**Kick-off: tailstock for our dividing heads**

Milling shops that buy our dividing head need a tailstock to hold the free end of the work. It goes with the 110 mm centre-height head only. Price it in the middle of the market. Plan on 300 a year.

**Fit**
- Work axis 110 mm above the table, within 0.03 mm with the point locked.
- Table slots are 16 mm to DIN 650, with M14 bolts. All fastening and alignment uses one slot.
- Foot within 170 x 120 mm; complete unit under 7 kg, as it is lifted on by hand.
- Work has 60 degree centre holes to DIN 332, mouths up to 6 mm.

**Use**
- The point advances at least 20 mm, no more than 2 mm per turn of the hand. A 30 N hand force must give at least 400 N of push.
- At any reach the point carries 1,000 N along the axis and 1,000 N across it, in any direction.
- A push of 50 N or less, through less than a third of a turn, must lock the point against 1,000 N.
- People pull too hard: 100 N on any handle must break nothing.
- Arbors pass low overhead. With the point locked, nothing may stand more than 18 mm above the axis.
- Cutters run 10 mm past the end of the work. Leave that path free down to 5 mm above the axis.
- Indexing is by hand and slow. Expect coolant, chips and daily oiling.
- The point and the feed's running parts wear. A shop fitter must be able to change them with ordinary hand tools.

**Our side**
We make machine-tool accessories. Tooling has to pay for itself within a year's output, and one fitter builds each unit at a bench.

---

**What the loads and the low ceiling ask for**

Two demands pull against each other. The point must carry 1,000 N in any direction, yet nothing may rise more than 18 mm above the axis. Strength therefore has to come from below and from the sides.

The hand sets the other load case. A 100 N pull on the handwheel makes about twice the working thrust, so it sizes the stops and the feed parts.

**One casting, no height slide**

The head is always 110 mm high. A sliding column would serve other heads, but it adds a joint under the load and a setting to get wrong. I use one grey-iron body: foot, flared pedestal and barrel.

All bolts and keys share one slot, so the bolts sit at the foot's ends, 126 mm apart. The foot is 153 x 106 mm. With the quill fully out, the point is 33 mm beyond the foot. 1,000 N downward gives 33 N m of tipping, or about 240 N at the rear bolt.

At 300 a year I expect a sand-casting pattern to pay. The mould parts on the vertical mid-plane, so the ends of foot and pedestal carry draft. A core hollows the pedestal and saves about 1.1 kg; a solid body would bring the unit to 7.2 kg.

**Feed screw under the quill**

The point sits in a 25 mm quill sliding in the barrel. A screw on the quill's axis would push it straight, but the wheel would then share that axis. Under the 18 mm ceiling its radius could be only 18 mm.

With an M12 x 1.75 thread and friction of 0.15, each newton of thrust costs 2.36 N mm: 0.28 for the pitch, 0.94 in the thread and 1.14 at the thrust washer. At 18 mm radius, 30 N gives only 230 N.

So the screw goes 25 mm lower. An 81 mm wheel there reaches 15.5 mm above the work axis, and 30 N at its rim gives 1,215 / 2.36 = 515 N. A crank of 61 mm radius would give 775 N and wind faster, but its handle would rise about 43 mm above the work axis and clear the table by only about 17 mm, too little for fingers. So the wheel works alone. The thread's lead angle is about 3 degrees, so work thrust cannot turn it back.

A link plate joins screw and quill. The price is an offset moment. With well-oiled parts (friction 0.12), 100 N on the wheel gives 2.1 kN. Pulled back against the stop, that puts 2,100 x 25 = 53 N m into the link where the screw head is sunk, about 175 N/mm2. In 42CrMo4 that is under a third of yield.

The screw runs in a phosphor-bronze cross nut. Tapping the iron would save a piece, but a worn thread would then scrap the body. At full withdrawal 11 to 13 mm of thread is still engaged.

**Quill and centre**

Morse 1 leaves 6.5 mm of wall at the mouth of a 25 mm quill; Morse 2 would leave 3.6 mm. The quill is 42CrMo4, turned, hardened and ground to 24.99 h5 in a bore honed to 25 H5, which gives 0.010 to 0.028 mm of play.

An M10 dog screw in a groove keeps the quill from turning and ends its withdrawal. At 2.1 kN its 7 mm dog sees 55 N/mm2 in shear and about 220 in bending, little for a hardened screw. Forward travel ends when the link meets the body's rear face. Stroke is 25 mm.

Indexing is slow, so a greased dead centre serves and a bearing centre is not needed. It is O1 tool steel, hardened and ground. 1,000 N across the point bends it by 34 N m at the socket mouth, or about 195 N/mm2.

A round centre 13.5 mm in diameter would block the cutter at 6.75 mm above the axis. A flat sloping at 12 degrees brings this down to 4.3 mm, 10 mm beyond a 6 mm centre hole. Two 13 mm spanner flats let the centre be twisted free.

**A lock that pinches from below**

A split barrel would have to bend its thin top to close. A single side screw would push the quill sideways. Instead, a stud draws two scalloped plugs together under the quill, pressing it straight up in its bore.

50 N at 75 mm from the stud gives about 2 kN of tension. That puts some 2.5 kN on each flank and 3.3 kN on the bore's top. Holding force is 0.15 x (2 x 2.5 + 3.3) = 1.2 kN. A quarter turn back frees the plugs by 0.31 mm, and a spring parts them. A spacer under the lever is ground to set the locked angle.

**Making the smaller pieces**

- Feed screw, hub, stud, nut, plugs and spacer are turned from bar; nut and plugs are then cross drilled or scalloped.
- Link and keys are milled.
- The aluminium wheel is milled from plate, as a die would not pay at 300. Its hollows have a 28 mm radius, easy for a cutter.
- The lever is turned in profile, then spot faced and reamed.
- The lock spring is coiled from 1 mm wire.
- Screws, spring pins, bronze bush and washers are bought.

The sole is ground with a mandrel in the finished bore, which sets the height to the bore itself.

**Order on the bench**

1. Screw on the keys. Insert the nut, wind in the feed screw to line it up, then tighten the nut's set screw.
2. Build the lever, stud, spacer, plugs and spring as one unit and push it in from the left.
3. Slide in the quill from the rear and fit the guide screw.
4. Add front washer, link with bush, and link screw.
5. Add the rear washer, picked to leave 0.1 mm of end play, then the hub with its wheel, and pin the hub.
6. Seat the centre, flat upward.

**Check against the brief**

- Axis at 110 mm within 0.03 mm, locked: to be tested with a bar. The lock takes up the play upward every time.
- Slot and bolts: met, with 16 h6 keys and 16 mm bolt slots.
- Foot: met, 153 x 106 mm.
- Mass: met, 6.1 kg.
- Centre holes: met, 60 degree point.
- Advance: met, 25 mm at 1.75 mm a turn.
- Push from 30 N: met by calculation, 515 N at the wheel less some 40 N of drag from the tilted quill.
- 1,000 N at the point: met on strength along, down and sideways. Fully out, the quill sees 57 N m at the barrel's nose, about 38 N/mm2, and the link is good for 2.1 kN. Upward load adds to the lock's force on the barrel top and is to be tested.
- Lock: a quarter turn, met. Holding 1,000 N from 50 N is to be tested; I expect 1.2 kN.
- 100 N on any handle: to be tested in two places. On the lever it presses the quill up with about 6.5 kN, or some 9 kN when everything is well oiled. With 2.5 mm of iron above the quill I estimate 40 to 55 N/mm2, above the 25 I like for grey iron, so the barrel top is 5 mm thick. Twice the thickness brings bending stress down to a quarter but plain tension only to half, so I expect 10 to 28 N/mm2, at worst still above my 25. On the wheel it puts 4 N m on the press fit at the hub. With 110 N/mm2 over 400 mm2, friction of 0.1 and 8.5 mm radius, I expect that fit to hold 37 N m.
- 18 mm ceiling: met by the casting (17.5 mm) and wheel (15.5 mm); the locked lever lies below the axis.
- Cutter path: met, 4.3 mm.
- Renewal with hand tools: met. The nut pushes out sideways once the guide screw is backed out, the feed screw wound out and the set screw slackened. With the hub pin driven out and the link screw undone, the bush presses out of the link in a vice.
- Daily oiling: met, by 2 mm holes to the quill, the nut's thread and the link bush.
- Price and tooling: not costed. Before release, quotes must show a mid-market price and a pattern and core box paid off within 300 units.

The barrel top must pass its test before release. As it may exceed my 25 and the ceiling leaves only 0.5 mm to add, the body must be cast in ductile iron unless a closer stress sum clears it. Nothing is sealed, and with the quill back 17 mm of feed thread lies bare. Chips and coolant stay open until a wiper at the barrel's nose and a cover for the screw are added; neither is in the model yet.

design.py (build123d, millimetres) builds the pieces and their assembly, and ends with product, the parts list, where each made piece names the folder of its shop programs. Its other words: bodies: what moves as one, the first standing still; joins: how the copies of a body hold; joints: a tree, each at 0 in the pose drawn; after: joints that move first; holds_by: the pair that keeps a setting, or hand, or load; stops: copies that meet at the end of a range; couples: gears, screws, belts and cables; springs: their two ends; order: each copy with the way it comes from, and how far; show: about six seconds of the product at work; stands: false if it is held, hung or bolted down; mounted: what a wall, door or bench holds; comes_out: pulls right out; carries: the load of its use; yearly: how many are made in a year; spec: the ratings, loads, sizes and flows of such a product; tolerances: datums, sizes and fits that matter, by piece.

FILE: design.py
"""Tailstock for a dividing head. The quill lies along y with its point at +y; y = 0 is the barrel's rear face."""
from math import radians, sqrt, tan

from build123d import *


# Body; heights are from the sole
CENTRE_H, BORE = 110, 25  # for a head of 110 centre height; the sole is ground to match it
BASE_L, BASE_W, BASE_H, BASE_MID = 153, 106, 19, 73
BASE_CORNER, BASE_EDGE, DRAFT, BLEND = 9, 2.5, 1.2, 3
BARREL_D, BARREL_L, TOP_Z = 52, 126, CENTRE_H + 17.5  # 5 of iron over the quill takes the lock's push
NOSE_ANGLE, NOSE_L, NOSE_BLEND = 20, 17, 12
FLARE = [(48.5, 18), (33, 55), (23, CENTRE_H)]  # half width and height of the pedestal's side
PED_REAR, PED_FRONT, PED_FRONT_TOP = 26, 122, 109
PED_DRAFT, PED_CORNER, NECK_BLEND = 4, 7, 6
BOSS_D, BOSS_X = 27, 33
OIL_D, OIL_MOUTH, OIL_Y = 2, 3.5, 48
SLOT_W, SLOT_PITCH, SEAT_D, SEAT_Z = 16, 126, 30, 16.5  # for the M14 bolts of a T-slot 16, DIN 650, and an open spanner
CHIN_D = 26  # covers the feed screw under the barrel
CORE_FOOT, CORE_TOP, CORE_H, CORE_R = (66, 54), (26, 50), 70, 10  # hollow in the pedestal

# Base keys
KEY_W, KEY_L, KEY_H, KEY_PLAY = 16, 22, 10, 0.01  # 16 h6 for a T-slot 16, DIN 650
KEY_SUNK, KEY_PITCH, KEY_LEAD = 5, 76, 1
KEY_SCREW, KEY_SCREW_L, KEY_TAP_L, KEY_DRILL_L = 6, 16, 15, 19

# Quill and centre
QUILL_D, QUILL_L, QUILL_Y = BORE - 0.01, 149, -4  # ground h5 in a bore honed H5: 0.010 to 0.028 of play
STROKE = 25
MT_D, MT_TAPER, MT_L, MT_OUT, SOCKET_L = 12.065, 0.0499, 53.5, 3.5, 55  # Morse taper 1, DIN 228
MT_HOME = 0.3  # tapped home this far, the taper is 0.015 tight
KNOCK_D, KNOCK_L = 9, 86  # the quill is hollow, so that a broken shank can be knocked out
HEAD_D, HEAD_L, RING_D, RING_L = 13.5, 34, 14.5, 7.5
SPANNER_AF, SPANNER_L = 13, 6  # flats on the ring: a twist with an open spanner frees the centre
POINT_ANGLE, POINT_D = 60, 0.6  # for centre holes to DIN 332
PIP_L = 2.5  # centre holes in the shank and in the tips of feed screw and lock stud
FLAT_ANGLE, FLAT_RISE = 12, 1.2  # the flat that clears the cutter, and its height over the point
GUIDE, GUIDE_L, GUIDE_Y = 10, 16, 34  # guide screw, ISO 4028, sized as the stop for a full pull on the wheel
DOG_D, DOG_L, DOG_IN, GROOVE_W, GROOVE_DEPTH = 7, 5, 3, 7.2, 3.5  # its tip in the quill's groove

# Feed: the screw runs in a cross nut and carries the quill along by the link
FEED_DROP, LINK_T, LINK_FOOT, LINK_SCREW = 25, 10, 22, 8
LINK_SCREW_L, LINK_TAP_L, SPIGOT_D, SPIGOT_L = 20, 22, 18, 3
FEED_D, FEED_L, FEED_HOLE, FEED_HOLE_L = 12, 79.5, 13, 81  # M12
COLLAR_D, COLLAR_L, COLLAR_ROOM, RELIEF_D, RELIEF_L = 17, 3, 19, 9.5, 4
NUT_Y, NUT_PIN, NUT_PIN_X = 50, 4, -16.5
NUT_BORE, NUT_L, RUN_PLAY, JOURNAL_PLAY = 18, 48, 0.03, 0.06
NUT_PIN_L, NUT_TAP_L = 30, 8  # a set screw, clear in its hole beside the quill and threaded below it
NUT_GROOVE_D, NUT_GROOVE_W = 16, 5  # it is tightened into this groove; slackened, it lets the nut be pushed out
BUSH_D, BUSH_TIGHT = 14, 0.03  # bronze bush in the link, ISO 4379
SHIM_BORE, SHIM_D, SHIM_T = 12.5, 18, 1  # bronze, one on each side of the link
END_PLAY = 0.1  # the rear shim is picked to leave this, with a slip pin in the hub
PIN_D, PIN_BORE = 4, 2.4
HUB_PIN_L, LEVER_PIN_L = 22, 18
PIN_TIGHT = 0.08  # pins are drawn as driven in; as sold, their sprung walls stand 0.5 over

# Handwheel
HUB_D, HUB_L, HUB_PIN_ANGLE = 20, 14, 120
HUB_FLARE, FLANGE_D, FLANGE_T, HUB_BORE_L, HUB_PIN_Z = 3, 27, 1.5, 13, 5
WHEEL_BORE = 17
WHEEL_TIGHT = 0.05  # the hub's seat is also knurled, but drawn plain
WHEEL_D, WHEEL_T, WHEEL_EDGE = 81, 12.5, 0.8
LOBES, LOBE_R, HOLLOW_R, ROOT_D = 6, 3, 28, 62
DISH_D, DISH_DEPTH, DISH_R = 51, 5, 3

# Lock: the stud draws two scalloped plugs against the quill; a spring parts them, and its drag holds the open lever
LOCK_Y, LOCK_DROP, PLAIN_END, SPACER_D, SPACER_T = 93, 18, 33.5, 17, 7  # the spacer is ground to set the lever's locked angle
LOCK_BORE, PLUG_GAP = 20, 7  # the scallops bear 34 to 50 degrees up the quill's flanks, which spares the barrel's thin top
TAPPED_END, PLUG_HOLE, LOCK_SWING = 24, 8.2, 90
STUD_D, STUD_L, STUD_THREAD_L = 8, 79, 18  # M8
SPRING_D, SPRING_WIRE, SPRING_COILS, SPRING_FREE, POCKET_D, POCKET_L = 10.4, 1, 5, 31, 10.6, 3
BALL_D, BALL_BORE, BALL_IN, BALL_OUT, STUD_OUT, SPOT_D = 20, 10, 6, 8.2, 9.5, 17
LEVER_L, LEVER_ROOT, LEVER_TIP, LEVER_END_R, LEVER_NECK_R = 81, 9, 13, 4.5, 1
LEVER_LEAN, LEVER_DROOP = 22, 10
LEVER_PIP = 2  # centre hole for the lathe's tailstock

# Metric threads: pitch, tap drill, clearance hole; socket heads: diameter, key, counterbore
PITCH = {4: 0.7, 6: 1, 8: 1.25, 10: 1.5, 12: 1.75}
TAP_DRILL = {4: 3.3, 6: 5, 8: 6.8, 10: 8.5, 12: 10.2}
CLEAR = {4: 4.3, 6: 6.6, 8: 8.4, 10: 10.5}
CAP_D = {4: 7, 6: 10, 8: 13, 10: 16}
CAP_KEY = {4: 3, 6: 5, 8: 6, 10: 8}
CAP_ROOM = {6: 11, 8: 14}
EDGE, LEAD_IN = 0.5, 1.2

FEED_Z, LOCK_Z = CENTRE_H - FEED_DROP, CENTRE_H - LOCK_DROP
NUT_D, PLUG_D, JOURNAL_D = NUT_BORE - RUN_PLAY, LOCK_BORE - RUN_PLAY, FEED_D - JOURNAL_PLAY
JOURNAL_L = LINK_T + 2 * SHIM_T + HUB_BORE_L - 2
HUB_END = HUB_L + WHEEL_T - DISH_DEPTH + 2 * EDGE  # just proud of the dish
SCREW_PIN_Z = -(LINK_T + 2 * SHIM_T + END_PLAY + HUB_PIN_Z)
GROOVE_ENDS = (GUIDE_Y - 1, GUIDE_Y + STROKE - (GROOVE_W - DOG_D) / 2)
KEY_YS = [BASE_MID + side * KEY_PITCH / 2 for side in (-1, 1)]
KEY_SINK, LINK_SINK = KEY_SCREW + EDGE, LINK_SCREW + EDGE
LIFT = KEY_H - KEY_SUNK  # the keys stand this far under the sole
BALL_X = PLAIN_END + SPACER_T + BALL_IN
STUD_TIP, STUD_STEP, STUD_SEAT_D = STUD_OUT - STUD_L, EDGE - BALL_IN, BALL_BORE - RUN_PLAY
SPRING_L = 2 * (PLUG_GAP + POCKET_L)
STUD_IN_LEVER = Rot(0, 90 - LEVER_LEAN, 0)
POINT_L = (HEAD_D - POINT_D) / 2 / tan(radians(POINT_ANGLE / 2))
UP = (Align.CENTER, Align.CENTER, Align.MIN)
DOWN = (Align.CENTER, Align.CENTER, Align.MAX)


def morse(z):
    """Diameter of the taper at z from the socket's mouth."""
    return MT_D + MT_TAPER * z


def section(*steps):
    """Half section of a round piece along z, from (diameter, z) corners."""
    points = [(0, steps[0][1]), *((d / 2, z) for d, z in steps), (0, steps[-1][1])]
    return Plane.XZ * Face(Wire.make_polygon(list(dict.fromkeys(points))))


def end_edges(part):
    """The edges of both end faces."""
    faces = part.faces().filter_by(Plane.XY).sort_by(Axis.Z)
    return faces[0].outer_wire().edges() + faces[-1].outer_wire().edges()


def casting(stock=0):
    """The body's outside, with stock on the faces that are milled. The mould parts at x = 0."""
    with BuildPart() as pedestal:
        with BuildSketch(Plane.YZ):
            Polygon((PED_REAR, BASE_H / 2), (PED_FRONT, BASE_H / 2), (PED_FRONT_TOP, CENTRE_H), (PED_REAR, CENTRE_H), align=None)
        extrude(amount=BASE_W / 2)
        draft(pedestal.faces().filter_by(Plane.YZ, reverse=True), Plane.YZ, PED_DRAFT)
        with BuildSketch(Plane.XZ):
            side = Edge.make_three_point_arc(*FLARE)
            with Locations(Location(side.arc_center)):
                Circle(side.radius)
        extrude(amount=-BASE_L, mode=Mode.SUBTRACT)
        fillet(pedestal.edges().filter_by(GeomType.ELLIPSE), PED_CORNER)
    with BuildPart() as barrel:
        with BuildSketch(Plane.YZ * Pos(0, CENTRE_H)) as outline:
            Polygon((-stock, 0), (BARREL_L + stock, 0), (BARREL_L + stock, BARREL_D / 2 - (NOSE_L + stock) * tan(radians(NOSE_ANGLE))),
                    (BARREL_L - NOSE_L, BARREL_D / 2), (-stock, BARREL_D / 2), align=None)
            fillet(outline.vertices().group_by(Axis.Y)[-1].sort_by(Axis.X)[-1], NOSE_BLEND)
        revolve(axis=Axis((0, 0, CENTRE_H), (0, 1, 0)), revolution_arc=180)
    with BuildPart() as part:
        with BuildSketch(Plane.YZ):
            with Locations((BASE_MID, BASE_H)):
                Rectangle(BASE_L, 2 * BASE_H, align=(Align.CENTER, Align.MAX))
        extrude(amount=BASE_W / 2)
        draft(part.faces().filter_by(Plane.YZ, reverse=True), Plane.YZ, DRAFT)
        fillet(part.faces().sort_by(Axis.X)[-1].edges().sort_by(SortBy.LENGTH)[:2], BASE_CORNER)
        fillet(part.faces().sort_by(Axis.Z)[-1].edges().sort_by(Axis.X)[1:], BASE_EDGE)
        add(pedestal)
        fillet([e for e in part.edges(Select.NEW) if e.center().X > 1], BLEND)
        add(barrel)
        fillet([e for e in part.edges(Select.NEW) if e.center().X > 1], NECK_BLEND)
        mirror(about=Plane.YZ)
        with BuildSketch(Plane.XZ.offset(stock)):
            with Locations((0, FEED_Z)):
                Circle(CHIN_D / 2)
        extrude(amount=-NUT_Y)
        fillet([e for e in part.edges(Select.NEW) if e.center().Y > 1], BLEND)
        with BuildSketch(Plane.YZ.offset(-BOSS_X - stock)):
            with Locations((LOCK_Y, LOCK_Z)):
                Circle(BOSS_D / 2 - stock * tan(radians(DRAFT)))
        extrude(amount=BOSS_X / 2 + stock, taper=-DRAFT)
        fillet(part.edges(Select.NEW), BLEND)
        split(bisect_by=Plane.XY.offset(-stock))
        split(bisect_by=Plane.XY.offset(TOP_Z + stock), keep=Keep.BOTTOM)
    return part.part


def hollow():
    """The cored room in the pedestal."""
    with BuildPart() as part:
        for z, size in ((0, CORE_FOOT), (CORE_H, CORE_TOP)):
            with BuildSketch(Pos(0, BASE_MID, z)):
                RectangleRounded(*size, CORE_R)
        loft(ruled=True)
        fillet(part.edges().group_by(Axis.Z)[-1], CORE_R / 2)
    return part.part


def make_body():
    with BuildPart() as part:
        add(casting())
        add(hollow(), mode=Mode.SUBTRACT)
        with Locations((0, BASE_MID)):  # key groove
            Box(KEY_W, SLOT_PITCH, KEY_SUNK, align=UP, mode=Mode.SUBTRACT)
        for z, width in ((0, SLOT_W), (SEAT_Z, SEAT_D)):  # bolt slots and their seats
            with BuildSketch(Plane.XY.offset(z)):
                with Locations([(0, BASE_MID + side * (SLOT_PITCH + SEAT_D) / 2) for side in (-1, 1)]):
                    SlotCenterToCenter(SEAT_D, width, rotation=90)
            extrude(amount=BASE_H, mode=Mode.SUBTRACT)
        with Locations([(0, y, KEY_SUNK) for y in KEY_YS]):
            Cylinder(KEY_SCREW / 2, KEY_TAP_L, align=UP, mode=Mode.SUBTRACT)
            Cylinder(TAP_DRILL[KEY_SCREW] / 2, KEY_DRILL_L, align=UP, mode=Mode.SUBTRACT)
        with Locations(Plane.XZ * Pos(0, CENTRE_H)):
            Hole(BORE / 2)
        with Locations(Plane.XZ * Pos(0, FEED_Z)):
            CounterBoreHole(FEED_HOLE / 2, COLLAR_ROOM / 2, SHIM_T + COLLAR_L + 1, FEED_HOLE_L)
        with Locations(Plane.YZ):
            with Locations((NUT_Y, FEED_Z)):
                Hole(NUT_BORE / 2)
            with Locations((LOCK_Y, LOCK_Z)):
                Hole(LOCK_BORE / 2)
            with Locations((GUIDE_Y, CENTRE_H)):
                Cylinder(GUIDE / 2, BARREL_D, align=DOWN, mode=Mode.SUBTRACT)
        with Locations((NUT_PIN_X, NUT_Y, TOP_Z)):
            CounterBoreHole(NUT_PIN / 2, CLEAR[NUT_PIN] / 2, TOP_Z - FEED_Z - NUT_BORE / 2 - NUT_TAP_L, TOP_Z - FEED_Z)
        with Locations((0, OIL_Y, TOP_Z)):
            CounterSinkHole(OIL_D / 2, OIL_MOUTH / 2, TOP_Z - CENTRE_H, 90)
    return part.part


def key_outline(stock=0):
    with BuildSketch() as sketch:
        Rectangle(KEY_L, KEY_W - KEY_PLAY + 2 * stock)
        chamfer(sketch.vertices(), KEY_LEAD + stock)
    return sketch.face()


def make_base_key():
    with BuildPart() as part:
        extrude(key_outline(), -KEY_H)
        chamfer(part.edges().group_by(Axis.Z)[-1], KEY_LEAD)  # leads into the T-slot
        CounterBoreHole(CLEAR[KEY_SCREW] / 2, CAP_ROOM[KEY_SCREW] / 2, KEY_SINK)
    return part.part


def make_quill():
    with BuildPart() as part:
        Cylinder(QUILL_D / 2, QUILL_L, align=UP)
        rear, front = end_edges(part)
        chamfer(front, 2 * EDGE)
        chamfer(rear, EDGE / 2)
        revolve(section((SPIGOT_D + EDGE, 0), (SPIGOT_D, EDGE / 2), (SPIGOT_D, SPIGOT_L + EDGE), (LINK_SCREW, SPIGOT_L + EDGE),
                        (LINK_SCREW, LINK_TAP_L), (TAP_DRILL[LINK_SCREW], LINK_TAP_L), (TAP_DRILL[LINK_SCREW], QUILL_L)), mode=Mode.SUBTRACT)
        fillet(part.edges(Select.LAST).filter_by(GeomType.CIRCLE).group_by(Axis.Z)[2].sort_by(SortBy.RADIUS)[-1], EDGE)
        with Locations((0, 0, QUILL_L)):
            Hole(KNOCK_D / 2, KNOCK_L)
            Cone(morse(-SOCKET_L) / 2, MT_D / 2, SOCKET_L, align=DOWN, mode=Mode.SUBTRACT)
        with BuildSketch(Plane.YZ.offset(GROOVE_DEPTH - BORE / 2)):  # guide groove; its front end stops the withdrawal
            with Locations((0, sum(GROOVE_ENDS) / 2)):
                SlotCenterToCenter(GROOVE_ENDS[1] - GROOVE_ENDS[0], GROOVE_W, rotation=90)
        extrude(amount=-GROOVE_DEPTH, mode=Mode.SUBTRACT)
        fillet(part.edges(Select.LAST).group_by(Axis.X)[-1], EDGE)
    return part.part


def make_centre():
    with BuildPart() as part:
        revolve(section((morse(-MT_L) - 2 * EDGE, -MT_L), (morse(EDGE - MT_L), EDGE - MT_L), (morse(MT_OUT), MT_OUT), (RING_D, MT_OUT),
                        (RING_D, RING_L), (HEAD_D, RING_L + EDGE), (HEAD_D, HEAD_L - POINT_L), (POINT_D, HEAD_L)))
        with Locations((0, 0, -MT_L)):
            Cone(PIP_L * tan(radians(POINT_ANGLE / 2)), 0, PIP_L, align=UP, mode=Mode.SUBTRACT)
        split(bisect_by=Plane(Pos(FLAT_RISE, 0, HEAD_L) * Rot(0, 90 - FLAT_ANGLE, 0)), keep=Keep.BOTTOM)
        with Locations([(0, side * (SPANNER_AF + RING_D) / 2, MT_OUT - EDGE) for side in (-1, 1)]):
            Box(RING_D, RING_D, SPANNER_L, align=UP, mode=Mode.SUBTRACT)
    return part.part


def link_outline():
    with BuildSketch() as sketch:
        Circle(BORE / 2)
        with Locations((FEED_DROP, 0)):
            Circle(LINK_FOOT / 2)
        lean = (BORE - LINK_FOOT) / 2 / FEED_DROP
        corners = [(x + lean * d / 2, sqrt(1 - lean**2) * d / 2) for x, d in ((FEED_DROP, LINK_FOOT), (0, BORE))]
        Polygon(*corners, *((x, -y) for x, y in corners[::-1]), align=None)
    return sketch.face()


def make_link():
    with BuildPart() as part:
        extrude(link_outline(), -LINK_T)
        chamfer(part.edges().group_by(Axis.Z)[0], EDGE)
        Cylinder((SPIGOT_D - RUN_PLAY) / 2, SPIGOT_L, align=UP)
        chamfer(part.edges().sort_by(Axis.Z)[-1], EDGE)
        with Locations((FEED_DROP, 0)):
            Hole(BUSH_D / 2)
        with Locations(Pos(FEED_DROP, LINK_FOOT / 2, -LINK_T / 2) * Rot(-90, 0, 0)):  # oil hole on the lever's side
            CounterSinkHole(OIL_D / 2, OIL_MOUTH / 2, LINK_FOOT / 2, 90)
        with Locations(-Plane.XY.offset(-LINK_T)):
            CounterBoreHole(CLEAR[LINK_SCREW] / 2, CAP_ROOM[LINK_SCREW] / 2, LINK_SINK)
    return part.part


def make_link_bush():
    with BuildPart() as part:
        add(ring(FEED_D, BUSH_D + BUSH_TIGHT, LINK_T))
        with Locations(Plane.XZ * Pos(0, LINK_T / 2)):
            Cylinder(OIL_D / 2, BUSH_D, align=DOWN, mode=Mode.SUBTRACT)
    return part.part


def make_feed_screw():
    with BuildPart() as part:
        revolve(section((JOURNAL_D - 2 * EDGE, -JOURNAL_L), (JOURNAL_D, EDGE - JOURNAL_L), (JOURNAL_D, 0), (COLLAR_D, 0), (COLLAR_D, COLLAR_L),
                        (RELIEF_D, COLLAR_L), (RELIEF_D, COLLAR_L + RELIEF_L), (FEED_D, COLLAR_L + RELIEF_L),
                        (FEED_D, FEED_L - LEAD_IN), (FEED_D - 2 * LEAD_IN, FEED_L)))
        with Locations((0, 0, FEED_L)):
            Cone(0, PIP_L * tan(radians(POINT_ANGLE / 2)), PIP_L, align=DOWN, mode=Mode.SUBTRACT)
        with Locations(Plane.YZ * Pos(0, SCREW_PIN_Z)):
            Hole(PIN_D / 2)
    return part.part


def make_feed_nut():
    with BuildPart() as part:
        Cylinder(NUT_D / 2, NUT_L)
        chamfer(end_edges(part), EDGE)
        with Locations(Plane.XZ):
            Hole(FEED_D / 2)
        add(Pos(0, 0, -NUT_PIN_X - NUT_GROOVE_W / 2) * ring(NUT_GROOVE_D, NUT_BORE, NUT_GROOVE_W), mode=Mode.SUBTRACT)
        with Locations(-Plane.XY.offset(-NUT_L / 2)):  # oil way from the right-hand end to the thread
            CounterSinkHole(OIL_D / 2, OIL_MOUTH / 2, NUT_L / 2, 90)
    return part.part


def make_hub():
    with BuildPart() as part:
        Cylinder(HUB_D / 2, HUB_L, align=UP)
        with Locations((0, 0, HUB_L)):
            Cylinder(FLANGE_D / 2, FLANGE_T, align=DOWN)
            Cylinder((WHEEL_BORE + WHEEL_TIGHT) / 2, HUB_END - HUB_L, align=UP)
        fillet(part.edges().filter_by(GeomType.CIRCLE).group_by(Axis.Z)[1].sort_by(SortBy.RADIUS)[0], HUB_FLARE)
        chamfer(end_edges(part), EDGE)
        Cylinder(FEED_D / 2, HUB_BORE_L, align=UP, mode=Mode.SUBTRACT)
        with Locations(Plane.YZ * Pos(0, HUB_PIN_Z)):
            Hole(PIN_D / 2)
    return part.part


def wheel_outline():
    with BuildSketch() as sketch:
        Circle(WHEEL_D / 2)
        with PolarLocations(ROOT_D / 2 + HOLLOW_R, LOBES, 180 / LOBES):
            Circle(HOLLOW_R, mode=Mode.SUBTRACT)
        fillet([v for v in sketch.vertices() if abs(v.Y) > 1], LOBE_R)
    return sketch.face()


def make_handwheel():
    with BuildPart() as part:
        extrude(wheel_outline(), WHEEL_T)
        chamfer(end_edges(part), WHEEL_EDGE)
        with Locations((0, 0, WHEEL_T)):
            Cylinder(DISH_D / 2, DISH_DEPTH, align=DOWN, mode=Mode.SUBTRACT)
        fillet(part.edges(Select.LAST).sort_by(Axis.Z)[0], DISH_R)
        Hole(WHEEL_BORE / 2)
    return part.part


def plug(end, hole):
    """A lock plug along z, measured from the quill's middle; the scallop fits the quill."""
    with BuildPart() as part:
        with Locations((0, 0, PLUG_GAP)):
            Cylinder(PLUG_D / 2, end - PLUG_GAP, align=UP)
        chamfer(end_edges(part), EDGE)
        with Locations(-Plane.XY.offset(PLUG_GAP)):
            CounterBoreHole(hole / 2, POCKET_D / 2, POCKET_L)
        with Locations(Plane.XZ * Pos(LOCK_DROP, 0)):
            Hole(QUILL_D / 2)
    return part.part


def make_plain_plug():
    return plug(PLAIN_END, PLUG_HOLE)


def make_tapped_plug():
    return plug(TAPPED_END, STUD_D)


def make_lock_stud():
    with BuildPart() as part:
        revolve(section((STUD_D - 2 * LEAD_IN, STUD_TIP), (STUD_D, STUD_TIP + LEAD_IN), (STUD_D, STUD_STEP), (STUD_SEAT_D, STUD_STEP),
                        (STUD_SEAT_D, STUD_OUT - LEAD_IN), (BALL_BORE - 2 * LEAD_IN, STUD_OUT)))
        with Locations((0, 0, STUD_TIP)):
            Cone(PIP_L * tan(radians(POINT_ANGLE / 2)), 0, PIP_L, align=UP, mode=Mode.SUBTRACT)
        with Locations(Plane.XZ):
            Hole(PIN_D / 2)
    return part.part


def ring(bore, outside, length):
    with BuildPart() as part:
        Cylinder(outside / 2, length, align=UP)
        Hole(bore / 2)
    return part.part


def make_lever_spacer():
    return ring(PLUG_HOLE, SPACER_D, SPACER_T)


def make_lock_spring():
    return ring(SPRING_D - 2 * SPRING_WIRE, SPRING_D, SPRING_L)


def lever_section():
    with BuildSketch() as sketch:
        Polygon((0, 0), (LEVER_ROOT / 2, 0), (LEVER_TIP / 2, LEVER_L), (0, LEVER_L), align=None)
        fillet(sketch.vertices().sort_by(Axis.X)[-1], LEVER_END_R)
        Circle(BALL_D / 2)
        split(bisect_by=Plane.YZ)
        fillet(sketch.vertices().sort_by_distance((LEVER_ROOT / 2, BALL_D / 2))[0], LEVER_NECK_R)
    return sketch.face()


def make_lock_lever():
    with BuildPart() as part:
        revolve(Plane.XZ * lever_section())
        with Locations((0, 0, LEVER_L)):
            Cone(0, LEVER_PIP * tan(radians(POINT_ANGLE / 2)), LEVER_PIP, align=DOWN, mode=Mode.SUBTRACT)
        with Locations(STUD_IN_LEVER):
            Hole(BALL_BORE / 2, BALL_D)
            with Locations(Plane.XY.offset(BALL_OUT), -Plane.XY.offset(-BALL_IN)):
                Cylinder(SPOT_D / 2, BALL_D, align=UP, mode=Mode.SUBTRACT)
        with Locations(Plane.XZ):
            Hole(PIN_D / 2)
    return part.part


def make_cap_screw(d, length):
    with BuildPart() as part:
        Cylinder(CAP_D[d] / 2, d, align=UP)
        Cylinder(d / 2, length, align=DOWN)
        chamfer(end_edges(part), d / 10)
        with BuildSketch(Plane.XY.offset(d)):
            RegularPolygon(CAP_KEY[d] / 2, 6, major_radius=False)
        extrude(amount=-d / 2, mode=Mode.SUBTRACT)
    return part.part


def make_set_screw(d, length):
    with BuildPart() as part:
        Cylinder(d / 2, length, align=DOWN)
        with BuildSketch():
            RegularPolygon(d / 4, 6, major_radius=False)
        extrude(amount=-d / 2, mode=Mode.SUBTRACT)
    return part.part


def make_guide_screw():
    with BuildPart() as part:
        add(make_set_screw(GUIDE, GUIDE_L - DOG_L))
        with Locations((0, 0, -GUIDE_L)):
            Cylinder(DOG_D / 2, DOG_L, align=UP)
    return part.part


def make_pin(length):
    """A slotted spring pin."""
    with BuildPart() as part:
        Cylinder((PIN_D + PIN_TIGHT) / 2, length, align=UP)
        chamfer(end_edges(part), PIN_D / 10)
        Hole(PIN_BORE / 2)
        Box(PIN_D, EDGE, length, align=(Align.MIN, Align.CENTER, Align.MIN), mode=Mode.SUBTRACT)
    return part.part


if __name__ == "__main__":
    sole = Pos(0, 0, LIFT)
    quill = sole * Pos(0, QUILL_Y, CENTRE_H) * Rot(-90, 0, 0)
    link = quill * Rot(0, 0, 90)
    screw = sole * Pos(0, QUILL_Y + END_PLAY + SHIM_T, FEED_Z) * Rot(-90, 0, -HUB_PIN_ANGLE)
    hub = sole * Pos(0, QUILL_Y - LINK_T - SHIM_T, FEED_Z) * Rot(90, 0, HUB_PIN_ANGLE)
    wheel = hub * Pos(0, 0, HUB_L)
    lock = sole * Pos(0, LOCK_Y, LOCK_Z) * Rot(0, -90, 0)
    stud = lock * Pos(0, 0, BALL_X) * Rot(0, 0, 90 - LEVER_DROOP)
    guide = sole * Pos(DOG_IN - BORE / 2 - GUIDE_L, GUIDE_Y, CENTRE_H) * Rot(0, -90, 0)
    keys = [Pos(0, y, 0) * Rot(180, 0, 90) for y in KEY_YS]
    base_key, key_screw, shim = make_base_key(), make_cap_screw(KEY_SCREW, KEY_SCREW_L), ring(SHIM_BORE, SHIM_D, SHIM_T)
    assembly = Compound(children=[
        sole * make_body(),  # Body-1
        *[place * base_key for place in keys],  # Base key
        *[place * Pos(0, 0, -KEY_SINK) * key_screw for place in keys],  # Key screw
        quill * make_quill(),  # Quill-1
        quill * Pos(0, 0, QUILL_L - MT_HOME) * Rot(0, 0, -90) * make_centre(),  # Centre-1
        link * make_link(),  # Link-1
        link * Pos(FEED_DROP, 0, -LINK_T) * make_link_bush(),  # Link bush-1
        quill * Pos(0, 0, LINK_SINK - LINK_T) * Rot(180, 0, 0) * make_cap_screw(LINK_SCREW, LINK_SCREW_L),  # Link screw-1
        guide * make_guide_screw(),  # Guide screw-1
        sole * Pos(0, NUT_Y, FEED_Z) * Rot(0, -90, 0) * make_feed_nut(),  # Feed nut-1
        sole * Pos(NUT_PIN_X, NUT_Y, FEED_Z + NUT_GROOVE_D / 2 + NUT_PIN_L) * make_set_screw(NUT_PIN, NUT_PIN_L),  # Nut pin-1
        screw * make_feed_screw(),  # Feed screw-1
        *[place * Pos(0, 0, -SHIM_T) * shim for place in (hub, screw)],  # Thrust shim
        hub * make_hub(),  # Hub-1
        hub * Pos(-HUB_D / 2, 0, HUB_PIN_Z) * Rot(0, 90, 0) * make_pin(HUB_PIN_L),  # Hub pin-1
        wheel * make_handwheel(),  # Handwheel-1
        lock * make_plain_plug(),  # Plain plug-1
        lock * Rot(180, 0, 0) * make_tapped_plug(),  # Tapped plug-1
        lock * Pos(0, 0, -SPRING_L / 2) * make_lock_spring(),  # Lock spring-1
        lock * Pos(0, 0, PLAIN_END) * make_lever_spacer(),  # Lever spacer-1
        stud * make_lock_stud(),  # Lock stud-1
        stud * STUD_IN_LEVER.inverse() * make_lock_lever(),  # Lock lever-1
        stud * Pos(0, LEVER_PIN_L / 2, 0) * Rot(90, 0, 0) * make_pin(LEVER_PIN_L),  # Lever pin-1
    ])


def thread(male, d, start, end):
    """A thread between two points, or two heights on the z axis."""
    start, end = (p if isinstance(p, tuple) else (0, 0, p) for p in (start, end))
    return {"male": male, "d": d, "pitch": PITCH[d], "from": start, "to": end}


def made(folder, material, finish, *threads):
    return {"folder": folder, "material": material, "finish": finish, "threads": threads}


def put(copies, way, travel):
    return {"put": copies.split(", "), "from": way, "travel": travel}


C45, ALLOY, FREE_CUTTING, BLACK = "steel C45", "alloy steel 42CrMo4", "free-cutting steel 11SMnPb30", "blackened steel"
LEFT, RIGHT, REAR, FRONT, BELOW, ABOVE = (-1, 0, 0), (1, 0, 0), (0, -1, 0), (0, 1, 0), (0, 0, -1), (0, 0, 1)
ADVANCE, PLUG_FREE = PITCH[FEED_D] / 360, PITCH[STUD_D] * LOCK_SWING / 360
REACH = [-QUILL_Y - STROKE, -QUILL_Y]
UNLOCKED = {"lock": -LOCK_SWING}
LOCK_OFF = 360 * (-STUD_TIP - BALL_X - PLUG_GAP - POCKET_L) / PITCH[STUD_D]  # turned back this far, the stud leaves its plug

product = {
    "name": "Dividing head tailstock",
    "yearly": 300,
    "pieces": {
        "Body": made("body", "cast iron", "#373c32 paint",
                     thread(False, GUIDE, (-BARREL_D / 2, GUIDE_Y, CENTRE_H), (-BORE / 2, GUIDE_Y, CENTRE_H)),
                     thread(False, NUT_PIN, *((NUT_PIN_X, NUT_Y, FEED_Z + NUT_BORE / 2 + z) for z in (NUT_TAP_L, 0))),
                     *(thread(False, KEY_SCREW, (0, y, KEY_SUNK), (0, y, KEY_SUNK + KEY_TAP_L)) for y in KEY_YS)),
        "Base key": made("base_key", C45, BLACK),
        "Quill": made("quill", ALLOY, BLACK, thread(False, LINK_SCREW, SPIGOT_L + EDGE, LINK_TAP_L)),
        "Centre": made("centre", "tool steel O1", BLACK),
        "Link": made("link", ALLOY, BLACK),
        "Feed screw": made("feed_screw", C45, BLACK, thread(True, FEED_D, COLLAR_L + RELIEF_L, FEED_L)),
        "Feed nut": made("feed_nut", "phosphor bronze", "bronze", thread(False, FEED_D, (0, -NUT_D / 2, 0), (0, NUT_D / 2, 0))),
        "Hub": made("hub", C45, BLACK),
        "Handwheel": made("handwheel", "aluminium 6061-T6", "polished aluminium"),
        "Plain plug": made("plain_plug", FREE_CUTTING, BLACK),
        "Tapped plug": made("tapped_plug", FREE_CUTTING, BLACK, thread(False, STUD_D, PLUG_GAP + POCKET_L, TAPPED_END)),
        "Lever spacer": made("lever_spacer", FREE_CUTTING, BLACK),
        "Lock stud": made("lock_stud", C45, BLACK, thread(True, STUD_D, STUD_TIP + STUD_THREAD_L, STUD_TIP)),
        "Lock lever": made("lock_lever", C45, "chrome"),
        "Lock spring": made("lock_spring", "spring steel", BLACK),
        "Key screw": {"bought": f"ISO4762 M{KEY_SCREW}x{KEY_SCREW_L}", "finish": BLACK},
        "Link screw": {"bought": f"ISO4762 M{LINK_SCREW}x{LINK_SCREW_L}", "finish": BLACK},
        "Guide screw": {"bought": f"dog-point set screw M{GUIDE}x{GUIDE_L}, ISO 4028, with locking patch", "material": "steel", "finish": BLACK,
                        "threads": [thread(True, GUIDE, 0, DOG_L - GUIDE_L)]},
        "Nut pin": {"bought": f"ISO4026 M{NUT_PIN}x{NUT_PIN_L}", "finish": BLACK},
        "Hub pin": {"bought": f"spring pin {PIN_D}x{HUB_PIN_L}, ISO 8752", "material": "spring steel", "finish": BLACK},
        "Lever pin": {"bought": f"spring pin {PIN_D}x{LEVER_PIN_L}, ISO 8752", "material": "spring steel", "finish": BLACK},
        "Thrust shim": {"bought": f"bronze thrust washer {SHIM_BORE}x{SHIM_D}x{SHIM_T}", "material": "phosphor bronze", "finish": "bronze"},
        "Link bush": {"bought": f"plain bush {FEED_D}x{BUSH_D}x{LINK_T}, ISO 4379, with oil hole", "material": "phosphor bronze", "finish": "bronze"},
    },
    "bodies": {
        "frame": ["Body-1"],
        "quill": ["Quill-1", "Centre-1", "Link-1", "Link bush-1", "Link screw-1"],
        "wheel": ["Feed screw-1", "Thrust shim-1", "Thrust shim-2", "Hub-1", "Hub pin-1", "Handwheel-1"],
        "lever": ["Lock stud-1", "Lock lever-1", "Lever pin-1"],
        "plug": ["Tapped plug-1"],
    },
    "joins": [
        ["Centre-1", "Quill-1", "press"],
        ["Handwheel-1", "Hub-1", "press"],
        ["Hub pin-1", "Hub-1", "press"],
        ["Hub pin-1", "Feed screw-1", "press"],
        ["Link bush-1", "Link-1", "press"],
        ["Lever pin-1", "Lock lever-1", "press"],
        ["Lever pin-1", "Lock stud-1", "press"],
    ],
    "joints": [
        {"name": "reach", "type": "slide", "on": "frame", "moves": "quill", "at": (0, 0, LIFT + CENTRE_H), "axis": FRONT,
         "range": REACH, "after": UNLOCKED, "holds_by": ["Tapped plug-1", "Quill-1"]},
        {"name": "feed", "type": "hinge", "on": "quill", "moves": "wheel", "at": (0, QUILL_Y, LIFT + FEED_Z), "axis": FRONT,
         "range": [y / ADVANCE for y in REACH], "after": UNLOCKED, "holds_by": ["Feed screw-1", "Feed nut-1"]},
        {"name": "pinch", "type": "slide", "on": "frame", "moves": "plug", "at": (0, LOCK_Y, LIFT + LOCK_Z), "axis": LEFT,
         "range": [-PLUG_FREE, 0], "after": UNLOCKED},  # the slackened lock floats in its hole
        {"name": "lock", "type": "screw", "on": "plug", "moves": "lever", "at": (0, LOCK_Y, LIFT + LOCK_Z), "axis": RIGHT,
         "pitch": PITCH[STUD_D], "range": [-LOCK_OFF, 0], "comes_out": True, "holds_by": ["Lock stud-1", "Tapped plug-1"]},
    ],
    "couples": [{"follows": "reach", "drive": "feed", "ratio": ADVANCE, "between": ["Feed nut-1", "Feed screw-1"]}],
    "springs": [{"copy": "Lock spring-1", "from": ["frame", (-SPRING_L / 2, LOCK_Y, LIFT + LOCK_Z)], "to": ["plug", (SPRING_L / 2, LOCK_Y, LIFT + LOCK_Z)]}],
    "stops": [
        {"joint": "reach", "at": REACH[0], "between": ["Quill-1", "Guide screw-1"]},
        {"joint": "reach", "at": REACH[1], "between": ["Link-1", "Body-1"]},
        {"joint": "pinch", "at": 0, "between": ["Tapped plug-1", "Quill-1"]},
        {"joint": "pinch", "at": -PLUG_FREE, "between": ["Lock lever-1", "Lever spacer-1"]},
        {"joint": "lock", "at": 0, "between": ["Lock lever-1", "Lever spacer-1"]},
    ],
    "order": [
        {"put": ["Body-1"]},
        put("Base key-1, Base key-2", BELOW, 20),
        put("Key screw-1, Key screw-2", BELOW, 30),
        put("Feed nut-1", LEFT, 70),
        put("Feed screw-1", REAR, 90),  # it lines the nut up before the set screw is tightened
        put("Nut pin-1", ABOVE, 50),
        {"group": "lock", "steps": [{"put": ["Lock stud-1"]}, put("Lock lever-1", LEFT, 30),
                                    put("Lever pin-1", tuple(Vector(ABOVE).rotate(Axis.X, LEVER_DROOP)), 30),
                                    *(put(copy, RIGHT, 70) for copy in ("Lever spacer-1", "Plain plug-1", "Lock spring-1", "Tapped plug-1"))]},
        put("@lock", LEFT, 80),  # a turn slack; the spring's drag keeps both scallops in line
        put("Quill-1", REAR, 160),
        put("Guide screw-1", LEFT, 20),
        put("Thrust shim-2", REAR, 30),
        {"group": "link", "steps": [{"put": ["Link-1"]}, put("Link bush-1", FRONT, 20)]},
        put("@link", REAR, 40),
        put("Link screw-1", REAR, 50),
        put("Thrust shim-1", REAR, 20),
        {"group": "wheel", "steps": [{"put": ["Hub-1"]}, put("Handwheel-1", REAR, 20)]},
        put("@wheel", REAR, 20),
        put("Hub pin-1", tuple(Vector(RIGHT).rotate(Axis.Y, -HUB_PIN_ANGLE)), 60),
        put("Centre-1", FRONT, 60),
    ],
    "show": [
        {"move": UNLOCKED, "seconds": 0.7},
        {"move": {"feed": -8 * 360}, "seconds": 2.6},
        {"move": {"feed": 0}, "seconds": 2.6},
        {"move": {"lock": 0}, "seconds": 0.7},
    ],
    "tolerances": {
        "Body": {"features": [{"at": (BORE / 2, BARREL_L / 2, CENTRE_H), "size": "H5"}]},
        "Quill": {"features": [{"at": (QUILL_D / 2, 0, QUILL_L / 2), "size": "h5"}]},
    },
    "stands": False,
    "mounted": ["Body-1"],
    "carries": [{"on": ["Centre-1"], "newtons": 1000, "way": REAR}],
    "spec": {
        "grams": 6100,
        "mates": [["Quill-1", "MT1 socket"], ["Centre-1", "MT1 shank"], ["Base key-1", "tenon 16"], ["Base key-2", "tenon 16"]],
        "work": [{"drive": "feed", "by": "hand", "out": "reach", "travel": STROKE, "newtons": 400}],
        "loads": [{"on": "Centre-1", "newtons": 1000, "way": REAR}, {"on": "Centre-1", "newtons": 1000, "way": BELOW},
                  {"joint": "lock", "newtons": 100}, {"joint": "feed", "newtons": 100}],
    },
}
